**Product:** an autonomous floor scrubber that sweeps, scrubs and dries hard floors in one pass

**Who needs it**
- A city authority for schools, libraries and clinics, which buys by tender.
- Evening cleaning posts stay empty. Caretakers will look after the machines themselves, and the tender asks for spares for ten years.

**Work**
- 200 m² an hour on straight lanes, scrubbing at least 280 mm wide
- Sweeps past its own sides, up to the wall
- 3 hours on a charge
- At least 8 L of clean water; takes all of it back

**Size and mass**
- At most 700 mm long, 550 mm wide over everything and 550 mm high, ready to run
- At most 30 kg empty

**Safety**
- Climbs a 1:12 ramp with all water on board, and holds there without power
- Stops before a stair edge
- Emergency stop that withstands a 200 N blow
- To IEC 63327

**Handling**
- Whatever is rinsed daily comes out without tools
- When off, one person can push it, with a grip at least 700 mm high that stows away
- Fits our charging station: two contacts 240 mm apart, 60 mm above the floor

**Business**
- 1,500 a year
- Tender price below 7,000 euros, with tooling written off in three years
- We build cleaning machines from plastics and sheet metal. We have no welders and no press dies.

**Design reasoning**

## What the floor and the ramp ask

The machine is specified at 26 kg dry. For both tanks brim full I allow 25 kg of water, so the worst case is 51 kg.

- **Ramp:** 51 × 9.81 / 12 = 42 N. Rolling at 2% adds 10 N, and a 45 N deck dragging at 0.5 adds 23 N. The total is 75 N.
- **Area:** 318 mm of bristle at 0.21 m/s covers 240 m² an hour.
- **Snag:** if the deck catches, the wheels push with up to 2 × 10 N m / 0.07 m = 286 N.

## Fitting brushes, battery and wheels into one small plan

| Choice | Taken | Alternative | Why it loses |
|---|---|---|---|
| Scrubbing | Two 60 mm rollers, 62 apart | One 280 mm disc | Only 219 mm lies between front tray and battery tray; a disc also throws no litter into a box |
| Drive | Two 140 mm hub motors, front castor | Gear motors between the wheels | The 170 mm battery leaves 9 mm on each side in its tray |
| Brush pressure | Deck floats on its own weight | Deck held at a set height | With 2 mm of bristle press, a hollow deeper than 2 mm stays dirty |
| Tanks | Waste above clean | Clean above waste | The waste tank would lie shut in under the other, with no lid to rinse it through |
| Body | Rotationally moulded shell | Injection moulding | Flanges turn in at the foot and trap a plain core; the costly mould works against the price |

The battery sits low between the wheels. Each wheel motor gives 4 N m, so the pair pushes with 114 N against the 75 N needed. Their spring-applied brakes, 6 N m each, hold 171 N against 42 N on the ramp.

Two side brushes reach about 235 mm from the centre line. The widest hard parts, the handle's knobs, reach 210 mm.

## A deck that follows the floor

Both rollers, their motors and the squeegee hang on one deck. A stepper with a Tr8 × 2 screw lifts it: 120 N against about 45 N. The nut lies loose under a bridge. At work it runs down its full 34 mm, and the deck rests on the floor. It can still sink 5 mm into a hollow and rise 26 mm.

Two 14 mm rods slide in acetal bushes 52.5 mm long. A 286 N snag at the floor puts 42 N m on the two bush flanges, 148 mm higher up. A 3 mm plate spreads this into the 2 mm chassis plate.

Each roller carries about 16 N. At a friction of 0.5 this takes 16 × 0.5 × 0.03 = 0.24 N m. A 0.16 N m motor with a 12:36 belt drive gives about 0.45 N m after losses. Each spindle runs in two sealed 10 × 19 × 5 bearings. The rollers turn against each other and lift litter through a 12 mm gap over the front one into the dust box.

The hood is one extrusion. Its section holds the box's rails, the screw ports and the water gallery, so no separate pipe is needed.

## Getting the water back

A straight squeegee 368 mm long covers the 318 mm of bristle. Two springs of 0.4 N/mm, squeezed 16 mm, press it down with 13 N. For dry sweeping a 40 N actuator lifts it against 19 N of spring and less than 10 N of weight.

The blower should draw about 8 L/s, an estimate still to be tested. In the riser's 22 mm bore that is 21 m/s, which carries the water up as drops. A relief valve limits the vacuum to 6 kPa. Even so, 6 kPa over 302 × 332 mm pulls the waste tank's roof in with 600 N, so two moulded columns prop it.

The clean tank holds about 9.4 L: 296 × 326 × 104 mm inside, less its pockets. The waste tank's switch trips at about 10.2 L. A ball float, seated 24 mm higher, shuts the blower's intake if the switch fails.

## Edges, stops and the push handle

Front drop sensors look down 72 mm ahead of the trailing castor. From 0.4 m/s the robot must stop in 60 mm, at 1.3 m/s². That takes 68 N at 51 kg. The other 12 mm give the electronics 30 ms.

Front and rear sensors alone would let a driving wheel be the first to reach an edge that runs almost along the lane: its outer face lies 88 mm outside the front ones. So a drop sensor hangs 25 mm outboard of each wheel and 14 mm behind its axle, on a bracket screwed to the chassis plate's skirt. The worst edge closes in by 1 mm in 3.58 mm of travel. The side sensor sees it 3.58 × 25 − 14 = 75 mm before the wheel gets there, the front one 391 − 3.58 × 88 = 76 mm, and stopping takes 72 mm. In reverse the worst edge closes in by 1 mm in 0.67 mm, and is seen 0.67 × 25 + 14 = 31 mm ahead; at 0.2 m/s stopping takes 21 mm.

One contact of the stop button drops the motor relay and the other disables the wheel drive. Either way the brakes fall. The board carrier's side flanges rise to the underside of the control strip and hold it up under a blow on the button.

The handle swings up 60° and slides out 156 mm, which brings the grip to about 820 mm. Its two serrated joints, 50 N m each, hold 100 / 0.459 = 218 N there.

## A chassis without welds

Most sheet parts are laser cut, bent and screwed into clinch nuts. This suits a shop without welders or dies, and a caretaker can replace one bent part.

| Pieces | Material | Process and what it asks |
|---|---|---|
| Body, both tanks | HDPE | Rotational moulding; openings cut afterwards, 2.5° on tank cores |
| Shroud, front panel, control strip, lid, bezels | ABS | Injection moulding; 0.5° to 1° draft on most walls |
| Lights, dust box | PC | Injection moulding |
| Chassis plate, posts, deck frame, lift plate | Mild steel S235 | Laser, brake where bent, powder |
| Trays, bridge | Steel DC01 | Laser, brake, powder |
| Board carrier, stays, sensor brackets, battery door, end plate | Aluminium 5052-H32 | Laser, brake |
| Hood, squeegee, handle tubes | Aluminium 6063-T6 | Extruded, sawn, drilled |
| Drive plate | Aluminium 6061-T6 | Milled; bearing seats bored |
| Spindles, guide rods | Stainless 303 | Turned |
| Guide bushes, idler bar | Acetal | Injection moulding |
| Squeegee carrier, handle tees and corners | PA6-GF30 | Injection moulding |
| Blades; skirt | NR; EPDM | Die cut |

Bought: hub motors, castor, battery, roller and brush motors, blower, pump, laser scanner, camera, computer and wheel drive.

## Leads and tubes

Leads from the tail, the wheels and the deck run under the chassis plate, tied up clear of the deck. They pass two trimmed windows in the front tray and rise through two grommets to the boards. Leads to the deck hang in free loops of 45 mm radius. The side drop sensors' signals run on in the rear ones' leads. Water tubes stay below the plate, apart from the boards.

## Building it and rinsing it

1. Lift motor, lift plate and bushes go on the chassis plate, then both trays with wheels, battery and castor.
2. The deck is built on the bench and held from below by four screws.
3. Posts, side drop sensors, shroud, tanks and board carrier follow.
4. Body, front, lid and handle close the machine.

Rollers, squeegee and dust box all slide out to the right. The end plate and the squeegee each have one thumb screw; a magnet holds the box.

## Against the brief

- **Area and width:** met, 240 m² an hour on a straight lane and 318 mm.
- **Sweeping to the wall:** to be tested. The side brushes reach 25 mm past the knobs; the robot still has to steer that close.
- **3 hours:** to be tested. 512 Wh at an estimated 162 W gives 3.2 h from a new battery; an aged one gives less, so its size must be worked out for its last year.
- **Water:** the volumes meet it, 9.4 L clean and 10.2 L waste; how much the squeegee picks up is to be tested.
- **Size:** met, about 595 × 470 × 483 mm with the handle stowed.
- **Mass:** to be tested. 26 kg is specified; the finished machine must be weighed.
- **Ramp:** to be tested. Torque and brakes suffice; grip on a wet ramp is open.
- **Stair edge:** to be tested, on wet floors too. Drop sensors look down ahead, behind and outboard of each driving wheel, and by the sums above they see an edge in time, but at 0.4 m/s a straight edge leaves nothing over; if stopping takes more than 72 mm, the top speed must drop. Just after reversing the castor points forward, only 26 mm behind the front sensors. The controller must therefore keep to 0.2 m/s in reverse, when a wheel can meet a slanting edge soon after the sensors do, and from then until the castor has swung round: 15 mm of braking and 6 mm of delay then fit the 26 mm. In a turn on the spot the castor can point sideways, 35 mm inside a front sensor, so the nose must swing at no more than 0.2 m/s either.
- **Blow on the stop, IEC 63327:** to be tested.
- **Daily rinsing:** met for rollers, squeegee, dust box and strainer; missed for the waste tank, which stays in and is rinsed through its lid and drain hose. It is 302 mm wide and the body's opening 270 mm, so lifting it out takes a new body: will the buyer accept rinsing in place? New blades and side brushes need a hex key.
- **Pushing:** not yet met, and to be tested. The grip reaches 820 mm, but each wheel's brake must first be freed by its own hand release, and access to it is unproven. One pull near the grip must free both, and let the brakes fall when let go, so that the machine can't run off down a ramp; its cables have to be worked out.
- **Charging station:** met for the contacts, 240 mm apart at 60 mm. The stowed handle reaches about 75 mm behind them; check that the station leaves it room.
- **Price:** not costed. Rotational moulding, laser-cut sheet and bought drives serve it. Parts, labour and the tooling's share, over 3 × 1,500 = 4,500 machines, have still to be added up.
- **Spares for ten years:** not shown. Makers of the bought units must commit to them, or substitutes that fit be named.

Trade-offs; I don't yet accept those marked open:
- Open: the straight squeegee leaves a wet strip in tight turns, which the next lane covers. Someone can slip on it, and the last turn has no next lane. So the controller must shut the water valve ahead of tight turns, and a straight pass without water dry what is left; how dry the floor then is must be tested. If it stays wet, the squeegee has to swivel.
- At the pump's full 150 mL/min the clean water lasts 63 minutes.
- The side brush hubs hang 12 mm above the floor and the castor is only 50 mm across, so raised sills are out of reach.
- Open: the guide bush flanges have little margin in a full snag, and the 286 N leaves out the machine's momentum. Work out their stress with it, then thicken the 4 mm flanges or limit the wheels' torque and speed.
- The battery's screws are reached from below.
- The electronics bay takes its air from under the chassis, so the machine must not be hosed down. Open: it is specified IP30, without protection from water; if tests show floor spray at the fan, the intake needs a baffle.

The brake pull and the buyer's answer on the waste tank, on which the body's mould hangs, both hold up release, as do the open points; neither is yet in the model that follows.

design.py (build123d, millimetres) builds the pieces and their assembly, and ends with product, the parts list, where each made piece names the folder of its shop programs. Its other words: bodies: what moves as one, the first standing still; joins: how the copies of a body hold; joints: a tree, each at 0 in the pose drawn; stops: copies that meet at the end of a range; couples: gears, screws, belts and cables; rolls: how it runs on the floor; springs: their two ends; cables: drawn only; order: each copy with the way it comes from, and how far; show: about six seconds of the product at work; along: threaded on before the wire is fixed; carries: the load of its use; yearly: how many are made in a year; spec: the ratings, loads, sizes and flows of such a product; drives: what moves each axis; tools: tool points with their payload; unit: two parts of one bought reducer or screw. Part 1 of 5:

FILE: design.py
"""The nose points to -y, the robot's own right side to -x."""
import functools
import math

from build123d import *


# ---------------------------------------------------------------- Sizes: covers
DRAFT = 1  # of moulded walls, degrees
WALL = 3  # moulded covers
GAP = 0.5  # between neighbouring covers
SHUT_OFF = 4  # where the halves of a mould shut on each other, degrees
TOP = 452
BODY_WALL, BODY_R = 4, 6
BODY_HALF = 178
RIM_HALF = 146  # where the bevel round the flank meets the top
CROWN_R = 800  # the nose in plan
NOSE = -234  # nose on the centre line, at the seam
TAIL = 238
SEAM_LOW, SEAM_HIGH = 156, 230
SEAM = [(-300, SEAM_LOW), (12, SEAM_LOW, 30), (74, SEAM_HIGH, 30), (300, SEAM_HIGH)]
SEAM_HALF = 174
LIP_H = 18  # the body's tuck above the seam
NOSE_PROFILE = [(-218.5, TOP, 42), (NOSE, 265), (-250, 222), (-250, 191), (NOSE, 174), (NOSE, 100)]
TAIL_PROFILE = [(229, 100), (229, 232), (TAIL, 247), (TAIL, 405), (170, 499)]
# The flank's flat, and how far each of its sides spreads for each mm inward
FLANK = [(-165, 401, 28), (-180, 191), (-157, 174), (-157, 100), (184, 100), (184, 229), (197, 247), (191, 393), (185, 401)]
FLANK_SPREAD = [1.4, 0.9, 1.65, 0, 1.3, 1.05, 1.3, 1.2, (TOP - FLANK[0][1]) / (BODY_HALF - RIM_HALF)]
OPENING_HALF = 135
PANEL_FOOT, PANEL_FOOT_HALF, PANEL_KNEE = 229, 124, 265
STRIP_FRONT, LID_FRONT, LID_REAR = -178, -92, 193.5
TONGUE_HALF, TONGUE_FRONT = 43, 181
PIVOT_Y, PIVOT_Z = 15, 380
GRIP_RECESS = (PIVOT_Y - 66, PIVOT_Y + 66, PIVOT_Z - 20, PIVOT_Z + 20, 17)
GRIP_FLOOR = 161
BASE_FOOT, BASE_HALF, BASE_SHOULDER, BASE_WALL = 33, 185, 38, 3.6
# The base in plan: height, nose, nose corner x, front of flank y, rear of flank y, tail corner x, tail
BASE_ROWS = [(BASE_FOOT, -253, 142, -168, 201, 150, 249), (SEAM_LOW - BASE_SHOULDER, -242, 141, -158, 194, 148, 244), (SEAM_LOW, -235, 138, -149, 191, 147, 242),
             (SEAM_HIGH - BASE_SHOULDER, -228, 135, -141, 188, 146, 240), (SEAM_HIGH + 4, -220, 132, -131, 176, 141, 229)]
DECK_WINDOW = [(-142, 20), (-141, 85), (-134, 128, 5), (61, 128, 8), (94, 84, 8), (95, 20)]
T_RECESS = [(9, 243, 4), (16, 256, 6), (25, 366, 18), (85, 375, 6), (85, 405, 6)]  # its left half
T_DEPTH = 3.5
LONG_LIGHT, SHORT_LIGHT = (10, 85), (35, 6)  # width, height
LONG_LIGHT_Z, SHORT_LIGHT_X, SHORT_LIGHT_Z = 302, 66, 391
HOOD_PROFILE = [(-190, 446), (-237, 420), (-222, 396), (-190, 396)]
HOOD_HALF = 46
LIDAR_Y, LIDAR_D, LIDAR_H, COLLAR_D = -140, 46, 31, 72
STOP_X, STOP_Y, STOP_DISH_D, STOP_DISH_DEPTH = -87, -137, 56, 13
TOUCH = (43, 117, -164, -107, 3)
LID_SCOOP = (66, -80, -10, 12)  # half width, front, rear, depth
LID_GRIP_HALF = 52  # the scoop's rear wall is open, so that fingers hook under the lid
BUMPER_D, BUMPER_Z, BUMPER_OUT, BUMPER_END = 20, 42, 5.5, -139
CAP_Y, CAP_Z, CAP_D, CAP_H = 120, 153, 52, 18
SONAR_Z, SONAR_D = 131, 16
FLANGE_HALF = 160  # inner edge of the flanges on which body and base meet
BODY_OPENING = [(112, -203, 20), (FLANGE_HALF + 2, -135, 20), (FLANGE_HALF + 2, 184, 20), (133, 223, 20)]
BASE_OPENING = [(100, -203, 12), (128, -160, 12), (128, -116, 3), (FLANGE_HALF, -116, 3), (FLANGE_HALF, 190, 20), (136, 223, 20)]
PILLARS = [(s * 46, -210) for s in (-1, 1)]  # the body is screwed to them
BASE_SCREWS = [(s * 139, -130) for s in (-1, 1)]
BUMPER_SCREW_Y, BUMPER_SEAT = -153, BASE_HALF + 11
BUMPER_LEAD = (-88, BUMPER_Z)
# Sensor bezels: width, height, lean of the face up and across, mouth and throat of the funnel
NOSE_BEZEL = (74, 40, 7.4, 0, [(-24, -9), (24, -9), (15, 11), (-15, 11)], [(-13, -3), (13, -3), (10, 8), (-10, 8)])
CORNER_BEZEL = (68, 36, 3.5, 0, [(-29, -13), (28, -6), (28, 4), (20, 12), (-8, 10)], [(2, -4), (20, -3), (20, 3), (17, 6), (4, 6)])
FLANK_BEZEL = (22, 42, 5, 14, [(-7, -15), (3, -15), (3, 15), (-7, 15)], [(-5, -7), (1, -7), (1, 7), (-5, 7)])
BEZEL_DEPTH, BEZEL_WALL = 11, 2.6
NOSE_BEZEL_AT, CORNER_BEZEL_AT, CORNER_YAW, FLANK_BEZEL_AT = (0, -248.2, 74), (163.3, -199.8, 72), 59.3, (-182.6, -156, 114)
HINGE_Y, HINGE_Z, HINGE_R = 185.5, 446, 6
LID_SWING = 102
LID_PIN_D, LID_PIN_HALF, PIN_WAY_D, CLIP_HOLE = 4, 50, 4.5, 8
LID_MAGNETS, LID_MAGNET, LEDGE_MAGNET = [(s * 82, -84) for s in (-1, 1)], (8, 5), (8, 2)  # they hold the lid down on its seal
STRIP_SCREWS = [(s * 100, -84) for s in (-1, 1)]
LUG_X, LUG_Y, LUG_Z = 124, -167, 441  # joins panel and strip
PANEL_SEAT_Y = -203  # camera and light board
CAMERA_BOSSES = [(s * 58, 416) for s in (-1, 1)]
LIGHT_BOSSES = [(-95, 389), (95, 389), (0, 357), (0, 251)]
LIDAR_BOSS_R, LIDAR_SEAT = 31, 441
CONTACT_X, CONTACT_Z, SWITCH_AT = 120, 60, (120, 112)  # at the tail

# ---------------------------------------------------------------- Sizes: handle (v along the arms, w square to them)
HANDLE_RISE, HANDLE_SWING, HANDLE_SLIDE = 12.5, 60, 156
ARM_X = 189
OUTER_TUBE, INNER_TUBE, TUBE_WALL = (20, 30, 4), (16.4, 26.4, 3), 1.5  # thickness, depth, corner chamfer
OUTER_FROM, OUTER_TO, INNER_FROM, INNER_TO = 21, 268, 46, 302
EYE_D, EYE_W, EYE_SCREW_V, SQUARE = 32, 18, 36, 14
BUTTON_V, BUTTON_D = 58, 6
RELEASE_D, RELEASE_V, RELEASE_WAY_D = 12, 308, 4  # a button under the grip draws both lock pins by cables
TEE_FROM, TEE_TO, TEE_BAR_V, TEE_END_X = 218, 272, 251, 143
STOP_SCREW_V, STOP_SLOT = 226, 3
GRIP_V, CORNER_END_X, GRIP_HALF = 303, 134, 47
SLEEVE = 2.6  # wall of the moulded sleeves
SOCKET_PLAY, SOCKET_R = 0.1, SLEEVE / 2  # the tubes' edges bear in the sockets' round corners
BAR_HALF = 175
CORNER_SCREWS_X, TEE_SCREW_X, GRIP_SCREW_X, CORNER_PIN_V = (143, 160), 155, 34, 281
KNOB_D, KNOB_H, KNOB_HUB = 40, 12, (16, 7)
JOINT_D, JOINT_SCREW_R, JOINT_HOLE = 36, 11.5, 30

# ---------------------------------------------------------------- Sizes: chassis
SHEET, BEND_R = 2, 2
PLATE_TOP = SEAM_LOW - WALL
PLATE_UNDER = PLATE_TOP - SHEET
PLATE_HALF, PLATE_SKIRT, SKIRT_FROM, SKIRT_TO = 152, 22, -120, 192  # the plate's skirts carry the handle's posts back to the axle
POST_T, POST_SCREWS = 4, [(y, 138.5) for y in (-70, 56)]
GUARD_ARCH = (-58, 42, 120, 138, 4)  # skirts and posts arch over the raised deck's belt guard
WHEEL_D, WHEEL_W, WHEEL_Y, WHEEL_IN = 140, 44, 160, 102
HUB_PCD = 36
TRAY_HALF, TRAY_FLOOR, TRAY_FROM, TRAY_TO = 96, 30, 88, 234
REAR_SCREWS = [(s * 110, y) for s in (-1, 1) for y in (100, 160, 220)]
BATTERY = (170, 142, 112)
BATTERY_SCREWS = [(s * 65, y) for y in (110, 212) for s in (-1, 1)]
BATTERY_WAY = [(89, 20), (87, 147, 4)]  # the battery slides out through the tail; its left half
NOSE_FLOOR, NOSE_WALL = 70, -131
FRONT_SCREWS = [(s * 66, -151) for s in (-1, 1)]
CASTOR_Y, CASTOR_D, CASTOR_TRAIL, CASTOR_PITCH = -182, 50, 23, 48
PUMP_AT, VALVE_AT, UNIT_PITCH = (73, -168), (-73, -168), 36
CLIFF_AT = [(s * 58, -231) for s in (-1, 1)]  # 72 ahead of the trailing castor, outside the side brushes' sweep
REAR_CLIFF_AT = [(s * 72, 240.5) for s in (-1, 1)]  # 80 behind the axle
SIDE_CLIFF_AT = [(s * 171, 174) for s in (-1, 1)]  # 25 outboard of the wheels: they see edges that slant past the others
SIDE_SCREWS = [(y, 141) for y in (166, 182)]  # their brackets hang on the plate's skirts
CABLE_WAY, TRIM = (9, 66, 112, 141, 6), 1.5  # through the front tray's wall, and its edge trim
CABLE_HOLES = [(-36, -181), (36, -181)]
CABLE_GROMMET, LEAD_GROMMET, PIPE_GROMMET = (35, 28, 42), (12, 8, 16), (30, 24, 37)  # hole, bore, flange
CARRIER_Y, CARRIER_HALF, CARRIER_TOP = -115, 124, 441
CARRIER_FLANGE, STAY_Z, STAY_H = 22, 334, 22  # two stays tie the carrier to the handle's posts
PROP_FRONT, PROP_REAR, PROP_FOOT, PROP_KNEE = -155, -121, 400, 430  # the carrier's side flanges rise under the control strip, and take a blow on the stop button
STAY_FRONT_SCREW, STAY_SCREWS = (CARRIER_Y - 13, STAY_Z), [(PIVOT_Y + s * 17, STAY_Z) for s in (-1, 1)]
CARRIER_SCREWS = [(x, -151) for x in (-36, 12)]
POWER_BOARD, CONTROL_BOARD = (-45, 214, 130, 88), (-45, 297, 130, 66)  # centre x, z, width, height
BOARD_EDGE, STANDOFF_H, PCB = 4.5, 8, 1.6
COMPUTER, WHEEL_DRIVE = (-24, 381, 80, 86), (55, 240, 50, 124)
BLOWER_X, BLOWER_Z, BLOWER_D, BLOWER_PCD, BUFFER_H = 66, 378, 88, 72, 8
EXHAUST, HOSE_D, HOSE_FOOT = (104, -153), 28, 58
CARRIER_SLIDE, CARRIER_HOP = 4, 3  # the carrier comes down ahead of the float valve's spigot, drops behind the cable grommets, and is pushed home
SPEAKER_AT = (79, -185)
FAN_AT, FAN = (-92, -163), (40, 15, 32)  # side, height, screw pitch

# ---------------------------------------------------------------- Sizes: side brushes
BRUSH_X, BRUSH_Y, BRUSH_R, TUFTS = 138, -172, 96, 6
BRUSH_HUB_D, BRUSH_HUB_Z, TUFT_D = 48, 12, 4
TUFT_Z, TUFT_DIP = 17, 13  # at the root; a free tuft would end 4.5 under the floor
GEARBOX_D, GEARBOX_OFF, GEARBOX_PCD = 37, 7, 31

# ---------------------------------------------------------------- Sizes: deck, raised
DECK_CLEAR, BRUSH_PRESS, BLADE_PRESS = 27, 2, 2  # over the floor when raised; bristles and blades give way at work
RESERVE = 5  # further travel, for hollows in the floor and worn bristles
LIFT = DECK_CLEAR + BRUSH_PRESS + RESERVE
ROLLERS_Y, ROLLER_D = (-40, 22), 60
ROLLER_Z = DECK_CLEAR + ROLLER_D / 2
DECK_Y = sum(ROLLERS_Y) / 2
ROLLER_FROM, ROLLER_TO = -192, 134
HOOD_FROM, HOOD_TO, HOOD_WALL, HOOD_UNDER, HOOD_LAND = -180, 136, 2.5, 99, 101.5  # litter passes between the roof and the front roller
BEAM_UNDER, LEDGE_UNDER, LEDGE_TOP = 87, 90.5, 95.5  # the hood's beam carries the lift, and its ledge the squeegee
HOOD_PORTS, GALLERY_Y, GALLERY_Z = [(-60, 104), (51, 84)], ROLLERS_Y[1], 95  # the water falls on the rear roller
NOZZLES_X, WATER_X = range(-160, 121, 40), -130
DRIVE_PLATE_T = 12
BEARING, BEARING_SEAT = (10, 19, 5), 18.99  # 6800 in an M7 seat
DOG_AF, SPINDLE_FLAT, SPINDLE_END = 10, 9, 161.5
BELT_PITCH, BELT_TEETH, BELT_W, PULLEY_TEETH, BELT_SPAN, BELT_X = 3, 69, 9, (36, 12), 66.5, 156  # HTD 3M
MOTOR_Z, MOTOR_D, MOTOR_L, MOTOR_PCD = ROLLER_Z + BELT_SPAN, 42, 60, 32
GUARD_SCREWS = [(DECK_Y, 98), (DECK_Y, 119)]
LIFT_X, LIFT_Y, RODS_X, ROD_D = -12, 1, (-100, 60), 14
BRIDGE_TOP, BRIDGE_HALF, BRIDGE_W, NUT_H = 145, 22, 30, 10
BRIDGE_SCREWS = [(LIFT_X + s * (BRIDGE_HALF + 12), LIFT_Y) for s in (-1, 1)]
BUSH_D, BUSH_FLANGE, BUSH_PITCH = 20, 4, 32
HOME_AT = (LIFT_X - BRIDGE_HALF - 7.5, LIFT_Y)  # a proximity switch sees the raised bridge
LIFT_PLATE_T = 3
END_X, END_TOP, END_FROM, END_TO, END_FOOT, END_WINDOW = -203, 125, -68, 51, 43, 24
THUMB_AT = (-191, DECK_Y)
SKIRT_T, SKIRT_STRIP_T, STUDS_Y, STUD_Z = 2, 2, (-62, DECK_Y, 44), 49
BOX_FROM, BOX_FRONT, BOX_REAR, BOX_FLOOR, BOX_TOP, BOX_WALL, BOX_RIM = -198, -122, -72, 41, 107, 2, 3
BOX_KEY, BOX_LEAD = 1.5, 14  # the rear rim is deeper, so the box cannot go in end for end; both rims run out in a taper
BOX_BEVEL = (24, 4)  # under its front: it clears the side brushes when the deck drops into a hollow
SQUEEGEE_Y, SQUEEGEE_W, SQUEEGEE_FROM, SQUEEGEE_TO, SQUEEGEE_LOW, SQUEEGEE_TOP = 70, 16, -198, 170, 37, 54.5
SQUEEGEE_LIFT, SQUEEGEE_PINS, ACTUATOR_X, SUCTION_X = 12, (-140, 112), -30, 20
SLIDE_HALF, SLIDE_T, SLIDE_PLAY, SQUEEGEE_SCREW_X = 11.5, 3, 0.1, -191  # the carrier, on which the squeegee slides out to the right
BLADE_LOW, BLADE_T, BLADE_STRIP_T, TAPPED_STRIP_T, BLADE_SCREWS_X = 23, 2, 1.5, 3, range(-176, 149, 108)
SUCTION_D, RISER_D = 21, 25

# ---------------------------------------------------------------- Sizes: tanks
TANK_WALL, TANK_HALF, TANK_FRONT, TANK_REAR = 3, 151, -112, 220
WASTE_WALL, COLUMNS, COLUMN_D = 4, [(0, -45), (45, 162)], 40  # the columns prop the waste tank against the vacuum, and seat it on the clean tank
TANK_FLOOR, TANK_SPLIT, TANK_TOP = 157, 267, 434
CORE_DRAFT = 2.5  # the tanks shrink on to their cores
FILLER_AT, FILLER_D, NECK_D, NECK_TOP = (-98, 158), 25, 40, 438
MOUTH, MOUTH_TOP = (-100, 100, 14, 104, 25), 442
OUTLET_AT, LOW_FLOAT_AT, HIGH_FLOAT_AT, RELIEF_AT = (-122, 62), (118, 56), (-100, -55), (110, -55)
DRAIN_AT, SUMP_HALF, SUMP_FRONT, SUMP_FLOOR = (-22, 264), 24, 176, 243
DRAIN_HOSE_D, DRAIN_HOSE_Y, DRAIN_HOSE_TOP, HOSE_CLIP_AT = 22, TAIL + 16, 392, (DRAIN_AT[0], 372)
FULL_LEVEL, FLOAT_SEAT = 388, 412  # the high switch trips at 10 litres; the ball shuts the blower's intake 24 higher

# ---------------------------------------------------------------- Sketching and feature helpers
ADD, CUT, KEEP = Mode.ADD, Mode.SUBTRACT, Mode.INTERSECT
X, Y, Z = Vector(1, 0, 0), Vector(0, 1, 0), Vector(0, 0, 1)
SIDES = (-1, 1)


def tan(degrees):
    return math.tan(math.radians(degrees))


def polar(radius, degrees, centre=(0, 0)):
    return centre[0] + radius * math.cos(math.radians(degrees)), centre[1] + radius * math.sin(math.radians(degrees))


def at_x(x):
    """Sketch plane with coordinates (y, z), looking along +x."""
    return Plane.YZ.offset(x)


def at_y(y):
    """Sketch plane with coordinates (x, z), looking along -y."""
    return Plane.XZ.offset(-y)


def at_z(z):
    return Plane.XY.offset(z)


def outline(points, plane=Plane.XY):
    """A face through corners (u, v), or (u, v, radius) where the corner is rounded."""
    corners = []
    for k, p in enumerate(points):
        here = Vector(p[0], p[1])
        a, b = [(Vector(q[0], q[1]) - here).normalized() for q in (points[k - 1], points[(k + 1) % len(points)])]
        if len(p) > 2 and p[2] > 0:
            half = math.radians(a.get_angle(b)) / 2
            leg = p[2] / math.tan(half)
            corners.append((here + a * leg, here + (a + b).normalized() * (p[2] / math.sin(half) - p[2]), here + b * leg))
        else:
            corners.append((here,))
    edges = []
    for corner, after in zip(corners, corners[1:] + corners[:1]):
        if len(corner) == 3:
            edges.append(Edge.make_three_point_arc(*corner))
        if (after[0] - corner[-1]).length > 1e-6:
            edges.append(Edge.make_line(corner[-1], after[0]))
    return plane * Face(Wire(edges))


def inset(points, by):
    """The corners of an outline whose sides have moved inward; by may list one distance a side."""
    n = len(points)
    by = by if isinstance(by, (list, tuple)) else [by] * n
    turn = math.copysign(1, sum(points[k - 1][0] * p[1] - p[0] * points[k - 1][1] for k, p in enumerate(points)))
    ways = [(Vector(*points[(k + 1) % n][:2]) - Vector(*points[k][:2])).normalized() for k in range(n)]
    moved = []
    for k, p in enumerate(points):
        a, b = ways[k - 1], ways[k]
        cross = a.cross(b).Z
        shift = (a * by[k] - b * by[k - 1]) * (-turn / cross)
        radius = max(p[2] - math.copysign(1, cross) * turn * (by[k] + by[k - 1]) / 2, 0.4) if len(p) > 2 and p[2] > 0 else 0
        moved.append((p[0] + shift.X, p[1] + shift.Y, radius))
    return moved


def rounded(points, radius):
    return [(p[0], p[1], radius) for p in points]


def both(half):
    """The whole of an outline that is symmetric about u = 0."""
    return [*half, *[(-p[0], *p[1:]) for p in half[::-1]]]


def oblong(u0, u1, v0, v1, radius=0):
    return [(u0, v0, radius), (u1, v0, radius), (u1, v1, radius), (u0, v1, radius)]


def prism(points, plane, depth, draft=0, mode=ADD):
    """Extrudes an outline along the plane's normal; with draft it narrows on the way."""
    if draft:
        loft([outline(points, plane), outline(inset(points, abs(depth) * tan(draft)), plane.offset(depth))], ruled=True, mode=mode)
    else:
        extrude(outline(points, plane), amount=depth, dir=plane.z_dir, mode=mode)


def block(x0, x1, y0, y1, z0, z1, radius=0, mode=ADD):
    prism(oblong(x0, x1, y0, y1, radius), at_z(z0), z1 - z0, mode=mode)


def rod(start, way, d, length, draft=0):
    plane, tip = Plane(tuple(start), z_dir=way), d / 2 - length * tan(draft)
    return Solid.make_cone(d / 2, tip, length, plane) if draft else Solid.make_cylinder(d / 2, length, plane)


def peg(start, way, d, length, draft=0, mode=ADD):
    """A round boss from start along way; with draft it narrows on the way."""
    add(rod(start, way, d, length, draft), mode=mode)


def bore(start, way, d, length, draft=0):
    peg(start, way, d, length, draft, CUT)


def spun(points, mode=ADD):
    """Revolves an outline (radius, z) about z."""
    revolve(outline(points, Plane.XZ), Axis.Z, mode=mode)


def aim(point, way, across=None):
    """The place of a piece whose z axis lies along way."""
    return Plane(tuple(point), x_dir=across, z_dir=way).location


def strip(path, plane, width, t=SHEET, radius=BEND_R):
    """Bent sheet along a path, its thickness to the left of it, and width along the plane's normal."""
    points = [Vector(*p) for p in path]
    ways = [(b - a).normalized() for a, b in zip(points, points[1:])]
    near, far = [], []
    for k, p in enumerate(points):
        a, b = ways[max(k - 1, 0)], ways[min(k, len(ways) - 1)]
        turn = a.cross(b).Z
        q = p + Z.cross(a + b) * (t / (1 + a.dot(b)))
        radii = (0, 0) if abs(turn) < 1e-6 else (radius + t, radius) if turn > 0 else (radius, radius + t)
        near.append((p.X, p.Y, radii[0]))
        far.append((q.X, q.Y, radii[1]))
    prism(near + far[::-1], plane, width)


def holes(points, plane, d, depth, mode=CUT):
    add([rod(plane.from_local_coords(p), plane.z_dir, d, depth) for p in points], mode=mode)


def grid(u, v, across, high):
    return [(u + a * across / 2, v + b * high / 2) for a in SIDES for b in SIDES]


def ring_of(count, radius, start=0, centre=(0, 0)):
    return [polar(radius, start + 360 * k / count, centre) for k in range(count)]


def slot(across, high, u=0, v=0):
    return oblong(u - across / 2, u + across / 2, v - high / 2, v + high / 2, min(across, high) / 2 - 0.01)


def flatted(start, way, d, over_flat, length, flat_way, mode=ADD, draft=0):
    """A round with one flat: a D shaft, or the hole for it."""
    with BuildPart() as shaft:
        peg(start, way, d, length, draft)
        prism(oblong(over_flat - d / 2, d, -d, d), Plane(tuple(start), flat_way, way), length, -draft, CUT)
    add(shaft.part, mode=mode)


CLEAR = {3: 3.4, 4: 4.5, 5: 5.5, 6: 6.6, 8: 8.4}  # clearance holes
CLINCH = {3: 4.2, 4: 5.4, 5: 6.4}  # holes for self-clinching nuts and standoffs
PILOT = 2.3  # for tapping screws 2.9
PIN_SEAT_D = 3  # for a slotted spring pin

# ---------------------------------------------------------------- Outer forms; t is the depth under the surface
def nose_y(x, z):
    """The face of the front panel above its knee."""
    (y0, z0, _), (y1, z1) = NOSE_PROFILE[:2]
    return y0 + (y1 - y0) * (z - z0) / (z1 - z0) + CROWN_R - math.sqrt(CROWN_R ** 2 - x ** 2)


def crowned(profile, t):
    """A side profile (y, z) swept round the nose's crown."""
    with BuildPart() as form:
        hub = Axis((0, NOSE + CROWN_R, 0), Z)
        revolve(outline(inset(profile, t), at_x(0)).rotate(hub, -40), hub, 80)
    return form.part


@functools.cache
def nose_form(t):
    return crowned([*NOSE_PROFILE, (300, 100), (300, TOP)], t)


def seam_form(t, side, half, slope):
    """All that lies above (side 1) or below (-1) the seam; beyond half it falls back from the seam by slope."""
    far = [(300, 300 + side * 400), (-300, 300 + side * 400)]
    reach = 14
    back = t * math.hypot(1, slope) - t
    rows = [(half - back / slope, t), (half - back / slope + reach, t + reach * slope)]
    rows = [(-x, d) for x, d in rows[::-1]] + rows
    with BuildPart() as form:
        loft([outline([(y, z, r and 30 + (d - t) / 4) for y, z, r in inset(SEAM + far, [d] * 3 + [0] * 3)], at_x(x)) for x, d in rows], ruled=True)
    return form.part


@functools.cache
def body_facets(t):
    """The body before its edges are rounded."""
    def flank(x):
        depth = BODY_HALF - abs(x)
        corners = inset(FLANK, [t * math.hypot(1, m) - m * depth for m in FLANK_SPREAD])
        return outline([(*corners[0][:2], FLANK[0][2] + 0.5 * depth - t), *corners[1:]], at_x(x))

    with BuildPart() as form:
        loft([flank(x) for x in (t - BODY_HALF, -125, 125, BODY_HALF - t)], ruled=True)
        add(nose_form(t), mode=KEEP)
        prism(inset(both([(BODY_HALF - (z - SEAM_LOW) * tan(DRAFT), z) for z in (90, 500)]), t), at_y(300), 600, mode=KEEP)
        prism(inset([*TAIL_PROFILE, (-300, TAIL_PROFILE[-1][1]), (-300, 100)], t), at_x(-200), 400, mode=KEEP)
        add(seam_form(t, 1, SEAM_HALF - 1, LIP_H / 5), mode=KEEP)
    return form.part


@functools.cache
def body_form(t):
    with BuildPart() as form:
        add(body_facets(BODY_R))
        offset(amount=BODY_R - t, kind=Kind.ARC)
        for s in SIDES:  # grip recesses
            with BuildPart(mode=CUT) as recess:
                prism(inset(oblong(*GRIP_RECESS), -t), at_x(s * (BODY_HALF + 1)), -s * (BODY_HALF + 1 - GRIP_FLOOR + t), 4)
                fillet(recess.faces().sort_by(Axis.X)[0 if s > 0 else -1].edges(), 3 + t)
        flanks = form.faces().filter_by(GeomType.PLANE).filter_by(lambda face: face.inner_wires())
        fillet([edge for face in flanks for edge in face.inner_wires()[0].edges()], BODY_WALL + 1 - t)
    return form.part


def base_plan(row, t):
    z, nose, corner, front, rear, tail_corner, tail = row
    half = BASE_HALF - (z - BASE_FOOT) * tan(DRAFT) * 0.6
    drop = corner ** 2 / (2 * CROWN_R)
    return inset([(0, nose - 0.65 * drop, CROWN_R - 20), *both([(corner, nose + drop, 16), (half, front, 30), (half, rear, 16), (tail_corner, tail, 16)])], t)


def base_row(z):
    """The base's plan at a height between two rows."""
    low, high = next((a, b) for a, b in zip(BASE_ROWS, BASE_ROWS[1:]) if z <= b[0])
    return [a + (b - a) * (z - low[0]) / (high[0] - low[0]) for a, b in zip(low, high)]


@functools.cache
def base_form(t):
    with BuildPart() as form:
        loft([outline(base_plan(row, t * BASE_WALL / WALL), at_z(row[0])) for row in [base_row(BASE_FOOT - t), *BASE_ROWS[1:]]], ruled=True)
        add(seam_form(t, -1, SEAM_HALF + 1, BASE_SHOULDER / 9.5), mode=KEEP)
        floor = Plane((0, NOSE + 0.3 + t, SEAM_LOW), X, (0, -1, tan(2)))  # the scoop round the sonar
        prism(inset(both([(38, -48, 3), (50, 8)]), -0.45 * t), floor, 16, -42, CUT)
    return form.part


@functools.cache
def panel_form(t):
    with BuildPart() as relief:  # the T-shaped recess
        face = Plane((0, nose_y(0, 0) + 8 + t, 0), X, (0, -1, nose_y(0, 1) - nose_y(0, 0)))
        prism(inset(both(T_RECESS), 2.5 - 0.45 * t), face, 6.5, -35)
        prism(inset(both(T_RECESS), 2.5 - 0.45 * t - 6.5 * tan(35)), face.offset(6.5), 22, -12)
        add(crowned([NOSE_PROFILE[0], (nose_y(0, 100), 100), (300, 100), (300, TOP)], T_DEPTH + t), mode=CUT)
    with BuildPart() as hood:
        top, lip, *root = inset(HOOD_PROFILE, [t, t, -0.01, 0])
        prism([top, (*lip[:2], t / 2), *root], at_x(-60), 120)  # round inside its lip
        prism(inset(both([(HOOD_HALF + 7, 380), (HOOD_HALF + 7, 425, 12), (HOOD_HALF + 1, 450)]), t), at_y(-205), 40, 12, KEEP)
    with BuildPart() as form:
        add(nose_form(t))
        add(relief.part, mode=CUT)
        add(hood.part)
        scoop = [(-260, 380), (-222, 380), (-215, 396, WALL / 2), (-221, 397.5), (-260, 397.5)]  # lets the camera see the floor
        with BuildPart(mode=CUT):
            prism(inset(scoop, -t), at_x(-45), 90)
            prism(oblong(-37 - t, 37 + t, 370, 410), at_y(-210), 55, -2, KEEP)
    return form.part


def panel_outline(clear):
    """The opening for panel, strip and lid, seen from the front."""
    return inset(both([(PANEL_FOOT_HALF, PANEL_FOOT, 10), (OPENING_HALF, PANEL_KNEE, 30), (OPENING_HALF, TOP + 30)]), clear)


# ---------------------------------------------------------------- Covers
TAIL_SLOPE = (Vector(0, *TAIL_PROFILE[-1]) - Vector(0, *TAIL_PROFILE[-2])).normalized()
TAIL_OUT = TAIL_SLOPE.cross(X)
BRACKET_SCREWS = [Vector(s * 24, *TAIL_PROFILE[-2]) + TAIL_SLOPE * 17 for s in SIDES]
JOINT_SCREWS = ring_of(4, JOINT_SCREW_R, 90 + HANDLE_RISE, (PIVOT_Y, PIVOT_Z))
LID_OPENING = [(-OPENING_HALF, -300), (OPENING_HALF, -300), (OPENING_HALF, LID_REAR, 3), (TONGUE_HALF - SHEET, LID_REAR, 3), (TONGUE_HALF - SHEET, TONGUE_FRONT, 2),
               (SHEET - TONGUE_HALF, TONGUE_FRONT, 2), (SHEET - TONGUE_HALF, LID_REAR, 3), (-OPENING_HALF, LID_REAR, 3)]


def make_body():
    with BuildPart() as opening:
        prism(panel_outline(0), at_y(0), 300)
        prism(LID_OPENING, at_z(TOP - 20), 40)
    with BuildPart() as body:
        add(body_form(0))
        add(body_form(BODY_WALL), mode=CUT)
        add(opening.part, mode=CUT)
        prism(both(BODY_OPENING), at_z(SEAM_LOW - 10), SEAM_HIGH - SEAM_LOW + 18, mode=CUT)
        holes(PILLARS, at_z(SEAM_LOW - 1), CLEAR[5], BODY_WALL + 2)
        holes([(PIVOT_Y, PIVOT_Z)], at_x(-200), JOINT_HOLE, 400)  # the handle's joints pass through to their posts
        holes([(HINGE_Y, HINGE_Z)], at_x(OPENING_HALF), PIN_WAY_D, 25)  # lets the lid's pin in
        holes([DRAIN_AT], at_y(TAIL + 1), 25, BODY_WALL + 2)
        holes([HOSE_CLIP_AT], at_y(TAIL + 1), CLIP_HOLE, BODY_WALL + 2)
        for p in BRACKET_SCREWS:
            bore(p + TAIL_OUT, -TAIL_OUT, CLEAR[4], BODY_WALL + 2)
    return body.part


def corner_bezel_plane(s):
    return Plane((s * CORNER_BEZEL_AT[0], *CORNER_BEZEL_AT[1:]), (*polar(1, s * CORNER_YAW), 0), (*polar(1, s * CORNER_YAW - 90), 0))


NOSE_BEZEL_PLANE, FLANK_BEZEL_PLANE = Plane(NOSE_BEZEL_AT, X, -Y), Plane(FLANK_BEZEL_AT, -Y, -X)
BEZEL_SEATS = [(NOSE_BEZEL, NOSE_BEZEL_PLANE), (CORNER_BEZEL, corner_bezel_plane(-1)), (CORNER_BEZEL, corner_bezel_plane(1)), (FLANK_BEZEL, FLANK_BEZEL_PLANE)]
TAIL_WINDOWS = [*[oblong(s * CONTACT_X - 14, s * CONTACT_X + 14, CONTACT_Z - 10, CONTACT_Z + 10, 2) for s in SIDES], oblong(SWITCH_AT[0] - 11, SWITCH_AT[0] + 11, SWITCH_AT[1] - 15, SWITCH_AT[1] + 15, 2)]
STRAINER_D = 38


def bezel_edge(bezel):
    return oblong(-bezel[0] / 2, bezel[0] / 2, -bezel[1] / 2, bezel[1] / 2, 5)


def battery_way(mode):
    prism(both(BATTERY_WAY), at_y(255), 22, mode=mode)


def under_flange(edge):
    """True of the edges where the base's inner wall meets the underside of its flange."""
    roof = [face for face in base_form(WALL).faces() if face.normal_at().Z > 0.6 and face.center().Z > PLATE_TOP - 1]
    return sum(face.distance_to(edge @ 0.5) < 0.01 for face in roof) == 1


def make_base_shroud():
    with BuildPart() as ribs:  # they stand on the chassis plate
        for x in (-100, -35, 35, 100):
            prism(oblong(x - 1.4, x + 1.4, 225, 250), at_z(SEAM_HIGH - 1), PLATE_TOP - SEAM_HIGH + 1, 0.55)
        add(base_form(WALL / 2), mode=KEEP)
    with BuildPart() as room:  # rounded where the flange meets the wall
        add(base_form(WALL))
        fillet(room.edges().filter_by(under_flange), WALL / 2)
    with BuildPart() as base:
        add(base_form(0))
        add(room.part, mode=CUT)
        add(ribs.part)
        prism(both(BASE_OPENING), at_z(PLATE_TOP - 1), 90, mode=CUT)
        prism(DECK_WINDOW, at_x(-200), 30, mode=CUT)
        holes(PILLARS + BASE_SCREWS, at_z(PLATE_TOP - 1), CLEAR[5], WALL + 2)
        holes([BUMPER_LEAD], at_y(-240), 4, 20)
        for bezel, plane in BEZEL_SEATS:
            prism(bezel_edge(bezel), plane.offset(-12), 20, mode=CUT)
        for s in SIDES:  # the corner windows' rear edges are bevelled for the mould's side slides
            back = Plane(corner_bezel_plane(s).location * bezel_face(CORNER_BEZEL).offset(-BASE_WALL - 0.3).location)
            extrude(outline(inset(bezel_edge(CORNER_BEZEL), 0.3), back), amount=7, dir=(s, 0.02, 0), mode=CUT)
        holes([(0, SONAR_Z)], at_y(-225), SONAR_D - 2, 20)
        holes([(CAP_Y, CAP_Z)], at_x(-200), STRAINER_D, 30)
        holes([(BUMPER_SCREW_Y, BUMPER_Z)], at_x(-200), CLEAR[4], 400)
        for window in TAIL_WINDOWS:
            prism(window, at_y(255), 22, mode=CUT)
        battery_way(CUT)
    return base.part


DOOR_HALF, DOOR_FRONT = 92, 202


def sensor_screws(places):
    return [p for at in places for p in ring_of(2, 9, 0, at)]


def make_battery_door():
    """Its foot lies under the rear tray, on the battery's rear screws."""
    low, high = base_row(BASE_FOOT)[-1], base_row(PLATE_TOP)[-1]
    corner = low + (low - high) * (BASE_FOOT - TRAY_FLOOR) / (PLATE_TOP - BASE_FOOT)
    with BuildPart() as door:
        strip([(high + 0.1, PLATE_TOP), (corner + 0.1, TRAY_FLOOR), (DOOR_FRONT, TRAY_FLOOR)], at_x(-DOOR_HALF), 2 * DOOR_HALF)
        for points, d in ((BATTERY_SCREWS[2:], CLEAR[5]), (sensor_screws(REAR_CLIFF_AT), CLEAR[3]), (REAR_CLIFF_AT, 5)):
            holes(points, at_z(TRAY_FLOOR - SHEET), d, SHEET)
    return door.part


def bezel_face(bezel):
    return Plane((0, 0, 0), z_dir=(tan(bezel[3]), tan(bezel[2]), 1), x_dir=(1, 0, -tan(bezel[3])))


def bezel_eye(bezel):
    """The middle of the funnel's throat."""
    us, vs = zip(*bezel[5])
    return (min(us) + max(us)) / 2, (min(vs) + max(vs)) / 2


def bezel_funnel(bezel, t, mode):
    loft([outline([(u, v, 1 + t) for u, v, _ in inset(points, -t)], at_z(z)) for points, z in ((bezel[4], 4), (bezel[5], -BEZEL_DEPTH - t))], ruled=True, mode=mode)


def sensor_bezel(bezel):
    face = bezel_face(bezel)
    with BuildPart() as part:
        prism(inset(bezel_edge(bezel), 0.1), at_z(-20), 40)
        split(bisect_by=face.offset(-BEZEL_WALL), keep=Keep.TOP)
        bezel_funnel(bezel, 2, ADD)
        split(bisect_by=face, keep=Keep.BOTTOM)
        back = min(part.faces().filter_by(lambda f: f.inner_wires()), key=lambda f: f.center().Z)
        fillet(back.inner_wires()[0].edges(), BEZEL_WALL / 2)
        bezel_funnel(bezel, 0, CUT)
        holes([bezel_eye(bezel)], at_z(-BEZEL_DEPTH - 3), 5, 3.5)
    return part.part


def mirrored_bezel(bezel):
    return (*bezel[:4], *[[(-u, v) for u, v in points[::-1]] for points in bezel[4:]])


def make_nose_bezel():
    return sensor_bezel(NOSE_BEZEL)


def make_right_bezel():
    with BuildPart() as part:
        add(make_left_bezel())
        mirror(about=Plane.YZ, mode=Mode.REPLACE)
    return part.part


def make_left_bezel():
    return sensor_bezel(mirrored_bezel(CORNER_BEZEL))


def make_flank_bezel():
    return sensor_bezel(FLANK_BEZEL)


def bumper_path(out, end=BUMPER_END):
    plan = base_plan(base_row(BUMPER_Z), -out)
    edges = outline([*plan[:3], (plan[2][0], end), (-plan[2][0], end), *plan[-2:]], at_z(BUMPER_Z)).edges()
    return Wire([e for e in edges if abs(e.center().Y - end) > 0.01])


def along_bumper(section, out, end=BUMPER_END, mode=ADD):
    """Sweeps a section (outward, up) round the nose."""
    path = bumper_path(out, end)
    start = path @ 0
    sweep(Plane(start, X * math.copysign(1, start.X), Y * -math.copysign(1, start.X)) * section, path, mode=mode)


def make_bumper():
    with BuildPart() as rail:
        along_bumper(Face(Wire.make_circle(BUMPER_D / 2)), BUMPER_OUT)
        loft([outline(base_plan(base_row(z), -0.1), at_z(z)) for z in (BASE_FOOT - 6, BASE_FOOT + 30)], ruled=True, mode=CUT)
        along_bumper(outline([(-1.5, 4.3), (-0.8, 5), (2.8, 5), (3.5, 4.3), (3.9, -11), (-1.9, -11)]), BUMPER_OUT, BUMPER_SCREW_Y - 5.5, CUT)  # room for the contact strip
        for s in SIDES:
            bore((s * BUMPER_SEAT, BUMPER_SCREW_Y, BUMPER_Z), X * s, 8.5, 10)
        holes([(BUMPER_SCREW_Y, BUMPER_Z)], at_x(-210), CLEAR[4], 420)
        prism([(BUMPER_LEAD[0] + u, BUMPER_Z + v, r) for u, v, r in both([(2.3, -11, 0), (2, 2, 1.9)])], at_y(-240), 16, mode=CUT)  # way for the strip's lead
    return rail.part


def light_plane(x, z):
    """On the back of the T's floor."""
    out = Vector(x / CROWN_R, -1, nose_y(0, 1) - nose_y(0, 0)).normalized()
    return Plane(Vector(x, nose_y(x, z), z) - out * (T_DEPTH + WALL), Z.cross(out), out)


LIGHTS = [(LONG_LIGHT, light_plane(0, LONG_LIGHT_Z)), *[(SHORT_LIGHT, light_plane(s * SHORT_LIGHT_X, SHORT_LIGHT_Z)) for s in SIDES]]
LIGHT_TAPER, LIGHT_FOOT = 8, 2.2
HOOD_LIP, HOOD_ROOT = Vector(0, *HOOD_PROFILE[1]), Vector(0, *HOOD_PROFILE[2])
CAMERA_PLANE = Plane((HOOD_LIP + HOOD_ROOT) / 2, X, X.cross(HOOD_LIP - HOOD_ROOT)).offset(-WALL)
CAMERA_WINDOW = slot(68, 13, 0, (HOOD_LIP.Z + HOOD_ROOT.Z) / 2 + 1)
HOOKS_X, HOOK_DROP = (-100, -40, 40, 100), 7


def light_slot(size, plane, mode):
    prism(inset(slot(*size), -0.1 - (WALL + 1) * tan(LIGHT_TAPER)), plane.offset(-1), WALL + 2, LIGHT_TAPER, mode)


def hook_y(x):
    """Just behind the body's edge under the panel."""
    (y0, z0), (y1, z1) = NOSE_PROFILE[1:3]
    return y0 + (y1 - y0) * (PANEL_FOOT - z0) / (z1 - z0) + (abs(x) + 1) ** 2 / (2 * CROWN_R) + BODY_WALL + 0.7


def make_front_panel():
    with BuildPart() as inside:
        for x, z in CAMERA_BOSSES + LIGHT_BOSSES:
            peg((x, PANEL_SEAT_Y, z), -Y, 6, 34, -0.6)
        for s in SIDES:
            prism(oblong(s * LUG_X - 6, s * LUG_X + 6, LUG_Z - 2.3, LUG_Z - 0.06), at_y(LUG_Y + 7), 45, -0.55)
        add(panel_form(WALL - 0.8), mode=KEEP)
        for x, z in CAMERA_BOSSES + LIGHT_BOSSES:
            bore((x, PANEL_SEAT_Y, z), -Y, PILOT + 0.1, PANEL_SEAT_Y - nose_y(x, z) - WALL - (T_DEPTH if x == 0 else 0) - 0.3, 0.5)
        for s in SIDES:
            prism(slot(3.2, 20, s * LUG_X, LUG_Y + 8.4), at_z(LUG_Z - 5), 7, mode=CUT)
    with BuildPart() as panel:
        add(panel_form(0))
        add(panel_form(WALL), mode=CUT)
        prism(panel_outline(GAP / 2), at_y(STRIP_FRONT - GAP / 2), 80, 0.55, KEEP)
        add(inside.part)
        for x in HOOKS_X:  # they catch behind the body's edge
            prism(oblong(x - 1.1, x + 1.1, PANEL_FOOT + 0.1, PANEL_FOOT + 7), at_y(hook_y(x) - 1.5), -6.5, 1)
            prism(oblong(x - 1, x + 1, PANEL_FOOT - HOOK_DROP, PANEL_FOOT + 3), at_y(hook_y(x) + 2.6), 2.6)
        for size, plane in LIGHTS:
            light_slot(size, plane, CUT)
        prism(CAMERA_WINDOW, at_y(-219), 25, -0.6, CUT)
    return panel.part


def light_guide(size):
    with BuildPart() as guide:
        prism(inset(slot(*size), -2), at_z(-LIGHT_FOOT), LIGHT_FOOT - 0.4)
        prism(inset(slot(*size), -(WALL + 0.4) * tan(LIGHT_TAPER)), at_z(-0.4), WALL + 0.8, LIGHT_TAPER)
        prism(inset(slot(*size), 1.5), at_z(-LIGHT_FOOT), 3.6, 4, CUT)
    return guide.part


def make_long_light():
    return light_guide(LONG_LIGHT)


def make_short_light():
    return light_guide(SHORT_LIGHT)


def tapping_boss(x, y, low, high):
    peg((x, y, low), Z, 6, high - low, -DRAFT)
    bore((x, y, low), Z, PILOT + 0.1, high - low - 0.5, 0.5)


LIDAR_BOSSES = ring_of(3, LIDAR_BOSS_R, -90, (0, LIDAR_Y))
STRIP_LEDGE = CARRIER_TOP + WALL  # the lid lies on it
LEDGE_R, LID_BEVEL = 1.2, 1  # the lid's lower front edge clears the ledge's root


def make_control_strip():
    half = OPENING_HALF - GAP
    with BuildPart() as part:
        add(nose_form(0))
        add(nose_form(WALL), mode=CUT)
        block(-half, half, STRIP_FRONT, LID_FRONT - GAP / 2, TOP - 10, TOP + 1, mode=KEEP)
        prism([(LID_FRONT - 5, TOP - WALL), (LID_FRONT - 5, TOP - 2), (LID_FRONT - GAP / 2, TOP - 2), (LID_FRONT, STRIP_LEDGE, LEDGE_R), (LID_FRONT + 14, STRIP_LEDGE), (LID_FRONT + 14, CARRIER_TOP), (LID_FRONT - 2.7, CARRIER_TOP), (LID_FRONT - 3, TOP - WALL, WALL / 2)], at_x(-CARRIER_HALF), 2 * CARRIER_HALF)
        holes(STRIP_SCREWS, at_z(CARRIER_TOP), CLEAR[4], WALL)
        holes(LID_MAGNETS, at_z(STRIP_LEDGE - LEDGE_MAGNET[1]), LEDGE_MAGNET[0] + 0.1, LEDGE_MAGNET[1])
        peg((STOP_X, STOP_Y, TOP - 2.5), -Z, STOP_DISH_D + 4, STOP_DISH_DEPTH + 0.5, 37)  # dish round the stop button
        fillet(part.edges(Select.NEW), WALL / 2)
        bore((STOP_X, STOP_Y, TOP + 1), -Z, STOP_DISH_D + 1.5, STOP_DISH_DEPTH + 1, 37)
        fillet(part.edges(Select.LAST).sort_by(Axis.Z)[0], WALL / 2)
        bore((STOP_X, STOP_Y, TOP), -Z, 22.3, 20)  # 22 mm panel hole, IEC 60947-5-1
        peg((0, LIDAR_Y, TOP - 1), Z, COLLAR_D + 1, 3, 30)  # collar
        bore((0, LIDAR_Y, TOP - WALL), Z, COLLAR_D - 4, 2, 30)
        bore((0, LIDAR_Y, TOP - WALL), Z, LIDAR_D + 1, 6)
        prism(oblong(*TOUCH), at_z(TOP - 1), 2, mode=CUT)
        prism(inset(oblong(*TOUCH), 4), at_z(TOP - WALL - 1), 4, mode=CUT)
        for x, y in LIDAR_BOSSES:
            tapping_boss(x, y, LIDAR_SEAT, TOP - 0.8)
        for s in SIDES:
            tapping_boss(s * LUG_X, LUG_Y, LUG_Z, TOP - 2.6)
    return part.part


SEAL_T, SEAL_W, SEAL_WALL = 7.4, 11, 1.5  # the lip stands 12 high when free; bent to 7, it pushes back with about 20 N against the magnets' 90
KNUCKLE_W, KNUCKLE_D, EAR_D = 6, LID_PIN_D + 0.2, LID_PIN_D + 0.1
ROOT_R = 0.5  # in the corners beside seals


def lid_scoop(t, mode):
    half, front, rear, depth = LID_SCOOP
    with BuildPart() as scoop:
        prism(inset(oblong(-half, half, front, rear, 7), -t), at_z(TOP + 1 - t), -depth - 1, 8)
        prism(inset([(front - 8, TOP + 3), (front + 22, TOP - depth + 2), (rear + 10, TOP - depth), (rear + 10, TOP + 3)], -t), at_x(-100), 200, mode=KEEP)
    add(scoop.part, mode=mode)


def lid_grip(mode):
    rear = LID_SCOOP[2]
    prism(oblong(-LID_GRIP_HALF, LID_GRIP_HALF, rear - 1.7, rear + 4), at_z(TOP - WALL), -16, -SHUT_OFF, mode)


LID_PLAN = both([(OPENING_HALF - GAP, LID_FRONT + GAP / 2), (OPENING_HALF - GAP, HINGE_Y + HINGE_R, 3)])


def knuckle_mouth(s, mode, reach=8):
    """The pin snaps out through it when the lid is taken off for washing, or is forced past its stop."""
    lip, ramp = (HINGE_Y - 0.5, HINGE_Z + 1.9), 35
    prism([(HINGE_Y, HINGE_Z - 1.1), (HINGE_Y + reach, HINGE_Z - 1.1 - reach * tan(DRAFT)), (lip[0] + reach, lip[1] + reach * tan(ramp)), lip], at_x(s * TONGUE_HALF), s * (LID_PIN_HALF + 1 - TONGUE_HALF), mode=mode)

def make_lid(drilled=True):
    (half, front), (_, rear, _) = LID_PLAN[:2]
    with BuildPart() as room:
        prism(inset(LID_PLAN, 2.2), at_z(STRIP_LEDGE), TOP - WALL - STRIP_LEDGE, DRAFT)
        prism([(front, TOP - WALL), (rear - 2.6, TOP - WALL, HINGE_R - WALL), (rear - 2.4, STRIP_LEDGE), (front, STRIP_LEDGE)], at_x(-half), 2 * half, mode=KEEP)
        fillet(room.edges().group_by(Axis.Z)[-1].filter_by_position(Axis.Y, front, rear - HINGE_R - 1), WALL / 2)
    with BuildPart() as lid:
        prism(LID_PLAN, at_z(STRIP_LEDGE), TOP - STRIP_LEDGE, DRAFT)
        prism([(front - 1, TOP), (rear, TOP, HINGE_R), (rear, HINGE_Z - 0.1), (HINGE_Y - 12, STRIP_LEDGE), (front + LID_BEVEL, STRIP_LEDGE), (front - 1, STRIP_LEDGE + LID_BEVEL + 1)], at_x(-half), 2 * half, mode=KEEP)
        add(room.part, mode=CUT)
        lid_scoop(WALL - 0.4, ADD)
        fillet(lid.edges(Select.NEW).filter_by_position(Axis.Y, LID_SCOOP[1] + 6, rear), LEDGE_R)
        lid_scoop(0, CUT)
        lid_grip(CUT)
        prism(inset(oblong(*MOUTH), -SEAL_W - 2.4), at_z(TOP - 2), -5, DRAFT)  # frames the seal
        prism(inset(oblong(*MOUTH), -SEAL_W - 0.6), at_z(TOP - 7), 7 - WALL, DRAFT, CUT)
        roots = lid.edges().filter_by_position(Axis.Z, TOP - WALL - 0.01, TOP - WALL + 0.01).filter_by_position(Axis.Y, MOUTH[2] - SEAL_W - 3, MOUTH[3] + SEAL_W + 3)
        fillet(roots.filter_by_position(Axis.X, MOUTH[0] - SEAL_W - 3, MOUTH[1] + SEAL_W + 3), ROOT_R)
        for s in SIDES:  # knuckles
            prism([(HINGE_Y - 6, TOP - 2), (HINGE_Y + 3, TOP - 2), (HINGE_Y + 4.6, HINGE_Z), (HINGE_Y + 3.8, HINGE_Z - 3.8, 2.5), (HINGE_Y - 4.5, HINGE_Z - 3.8, 2.5)], at_x(s * (TONGUE_HALF + GAP)), s * KNUCKLE_W)
            knuckle_mouth(s, CUT)
            x = s * (TONGUE_HALF + GAP + KNUCKLE_W / 2)  # a rib ties each to the seal's frame
            prism(oblong(x - 1, x + 1, MOUTH[3] + SEAL_W + 1, HINGE_Y - 3.5), at_z(TOP - 2), -6.5, DRAFT)
        for x, y in LID_MAGNETS:
            peg((x, y, STRIP_LEDGE), Z, LID_MAGNET[0] + 3.6, LID_MAGNET[1] + 1, -DRAFT)
            bore((x, y, STRIP_LEDGE), Z, LID_MAGNET[0] + 0.1, LID_MAGNET[1])
        block(-TONGUE_HALF - GAP, TONGUE_HALF + GAP, TONGUE_FRONT - 3.5, rear + 5, TOP - 20, TOP + 1, mode=CUT)
        if drilled:
            holes([(HINGE_Y, HINGE_Z)], at_x(-TONGUE_HALF - KNUCKLE_W - 2), KNUCKLE_D, 2 * (TONGUE_HALF + KNUCKLE_W + 2))
            holes([(HINGE_Y, HINGE_Z)], at_x(half - 5), KNUCKLE_D, 6)  # the pin goes in here
    return lid.part


BRACKET_DECK = TANK_TOP + 4.5


def make_hinge_bracket():
    low, deck = Vector(0, *TAIL_PROFILE[-2]) - TAIL_OUT * BODY_WALL + TAIL_SLOPE * 6, BRACKET_DECK
    knee = low + TAIL_SLOPE * ((deck - low.Z) / TAIL_SLOPE.Z)
    web = TONGUE_HALF - SHEET - BEND_R
    with BuildPart() as bracket:
        strip([(low.Y, low.Z), (knee.Y, deck), (HINGE_Y - 4.5, deck)], at_x(-web), 2 * web)
        strip([(-TONGUE_HALF, HINGE_Z + 4.4), (-TONGUE_HALF, deck - SHEET), (TONGUE_HALF, deck - SHEET), (TONGUE_HALF, HINGE_Z + 4.4)], at_y(HINGE_Y + 17.5), 22)
        prism([(HINGE_Y + 3, HINGE_Z + 5), (HINGE_Y + 7, HINGE_Z + 1, 4), (HINGE_Y + 15, HINGE_Z + 1), (HINGE_Y + 18.5, HINGE_Z - 2.5), (HINGE_Y + 18.5, HINGE_Z + 5)], at_x(-50), 100, mode=CUT)  # the ears run on under the body's top
        holes([(HINGE_Y, HINGE_Z)], at_x(-50), EAR_D, 100)
        for p in BRACKET_SCREWS:
            bore(p, -TAIL_OUT, CLINCH[4], 10)
    return bracket.part


CAP_MOUTH, CAP_DEPTH, CAP_RELIEF_END, NECK_PITCH, THREAD_RELIEF = 3.5, 13, 12.4, 1.5, 2.5


def make_cap(threaded=True):
    with BuildPart() as rib:
        prism(oblong(CAP_D / 2 - 3.5, CAP_D / 2, -1.5, 1.5, 1), at_z(0), CAP_H - 3, DRAFT)
    with BuildPart() as cap:
        spun([(0, 0), (CAP_D / 2 - 2.4, 0), (CAP_D / 2 - 2.8, CAP_H - 1.5, 1.5), (18, CAP_H - 1.5), (17.8, CAP_H - 2.5), (0, CAP_H - 2.5)])
        with PolarLocations(0, 24):
            add(rib.part)
        bore((0, 0, 0), Z, NECK_D + 1, CAP_MOUTH, 3)
        bore((0, 0, CAP_MOUTH), Z, NECK_D + 1 - 2 * CAP_MOUTH * tan(3), 1.5, 45)  # lead-in
        bore((0, 0, 0), Z, NECK_D - NECK_PITCH, CAP_DEPTH, 0.55)
        fillet(cap.edges(Select.LAST).sort_by(Axis.Z)[-1], ROOT_R)
        if threaded:
            bore((0, 0, 0), Z, NECK_D, CAP_RELIEF_END)  # M40 x 1.5
    return cap.part


def make_cap_disc():
    with BuildPart() as disc:
        peg((0, 0, 0), Z, 35.4, 2.5)
        prism(oblong(14, 25, -2, 2, 1), at_z(1.1), 1.4)  # pull tab
    return disc.part


STRAINER_L, STRAINER_NECK, STRAINER_FLANGE = 27, 11.4, 2
STRAINER_PORTS = [(s * 6.5, -9.5) for s in SIDES]  # outlet, inlet
THIMBLE_D, THIMBLE_L, CAP_SEAL_T = 7.6, 38.5, 2
PORT_BOSS, NIPPLE_L = 3, 9


def make_strainer_housing(turned=True):
    """Its flange lies on the base's flank at z = 0, and its neck points out."""
    r, top = STRAINER_D / 2 - 0.05, STRAINER_FLANGE + STRAINER_NECK
    with BuildPart() as housing:
        spun([(0, -STRAINER_L), (r - 0.3, -STRAINER_L, 2), (r, -3), (r, 0), (24, 0), (24, STRAINER_FLANGE), (NECK_D / 2 + 0.3, STRAINER_FLANGE), (NECK_D / 2 + 0.15, top),
              (16.8, top), (16.3, 2.5 - STRAINER_L, 1), (0, 2.5 - STRAINER_L)])
        if turned:  # neck M40 x 1.5
            spun([(NECK_D / 2, STRAINER_FLANGE + 1.2), (NECK_D / 2 + 1, STRAINER_FLANGE + 0.2), (NECK_D / 2 + 1, top), (NECK_D / 2, top)], CUT)
        peg((*STRAINER_PORTS[0], 2.5 - STRAINER_L), Z, 5.95, 5, 0.6)  # the screen stands on the outlet, and the cap keeps it there
        for p in STRAINER_PORTS:
            peg((*p, -STRAINER_L), -Z, 9, PORT_BOSS, 2)
            bore((*p, 7.5 - STRAINER_L), -Z, 3.3, 7.5 + PORT_BOSS, 0.5)
            if turned:
                bore((*p, -STRAINER_L - PORT_BOSS), Z, 5, 3.5)  # M5, for a barbed nipple
    return housing.part


# ---------------------------------------------------------------- Tanks
TANK_PLAN = [(-TANK_HALF, TANK_FRONT, 16), (TANK_HALF, TANK_FRONT, 16), (TANK_HALF, TANK_REAR, 42), (-TANK_HALF, TANK_REAR, 42)]
TANK_R = 9
RISER_AT = (SUCTION_X, SQUEEGEE_Y)
MOTOR_POCKET, POCKET_TOP, ROD_POCKET_D = (LIFT_X - 31, LIFT_X + 31, LIFT_Y - 48, LIFT_Y + 31, 14), PLATE_TOP + 43, 34
ROD_PLACES = [(x, LIFT_Y) for x in RODS_X]


def cored(at, d, low, high, t):
    """A way through a tank, formed by two tapered cores that meet at the parting."""
    for z, way in ((low, Z), (high, -Z)):
        bore((*at, z), way, d + 2 * t * (1 - tan(CORE_DRAFT)), (high - low) / 2, CORE_DRAFT)


def round_ends(form, radius):
    fillet(form.edges().group_by(Axis.Z)[0] + form.edges().group_by(Axis.Z)[-1], radius)


@functools.cache
def clean_tank_form(t):
    low, high, pocket = TANK_FLOOR + t, TANK_SPLIT - t, POCKET_TOP + t
    left, right, front = DRAIN_AT[0] + SUMP_HALF + 3, DRAIN_AT[0] - SUMP_HALF - 3, SUMP_FRONT - 3
    notch = [(left, TANK_REAR, 12), (left, front, 14), (right, front, 14), (right, TANK_REAR, 12)]  # takes the waste tank's sump
    with BuildPart() as step:
        prism(inset(oblong(right - 30, left + 30, front - 30, TANK_REAR, 12), t), at_z(low), SUMP_FLOOR - 4 - t - low)
        round_ends(step, TANK_R - t)
    with BuildPart() as form:
        prism(inset([*TANK_PLAN[:3], *notch, TANK_PLAN[3]], t), at_z(low), high - low)
        cored(RISER_AT, 38, low, high, t)
        prism(inset(oblong(*MOTOR_POCKET), -t), at_z(low), pocket - low, CORE_DRAFT, CUT)
        for p in ROD_PLACES:
            bore((*p, low), Z, ROD_POCKET_D + 2 * t, pocket - low, CORE_DRAFT)
        fillet(form.edges().filter_by_position(Axis.Z, pocket - 0.1, pocket + 0.1), 6 + t)
        round_ends(form, TANK_R - t)
        add(step.part)
        with BuildPart(mode=Mode.PRIVATE) as tower:
            spun([(0, high - 2), (34, high - 2), (34, high), (23 - t, high, 6 + t), (NECK_D / 2 - t, NECK_TOP - 14), (NECK_D / 2 - t, NECK_TOP - t, 4 - t), (0, NECK_TOP - t)])
        add(Pos(*FILLER_AT) * tower.part)
        with BuildPart(mode=Mode.PRIVATE) as stud:
            spun([(0, high - 2), (COLUMN_D / 2 + 6, high - 2), (COLUMN_D / 2 + 6, high), (COLUMN_D / 2 - 0.8 - t, high, 3 + t), (COLUMN_D / 2 - 1.7 - t, high + 20, 7 - t), (0, high + 20)])
        add([Pos(*p) * stud.part for p in COLUMNS])
    return form.part
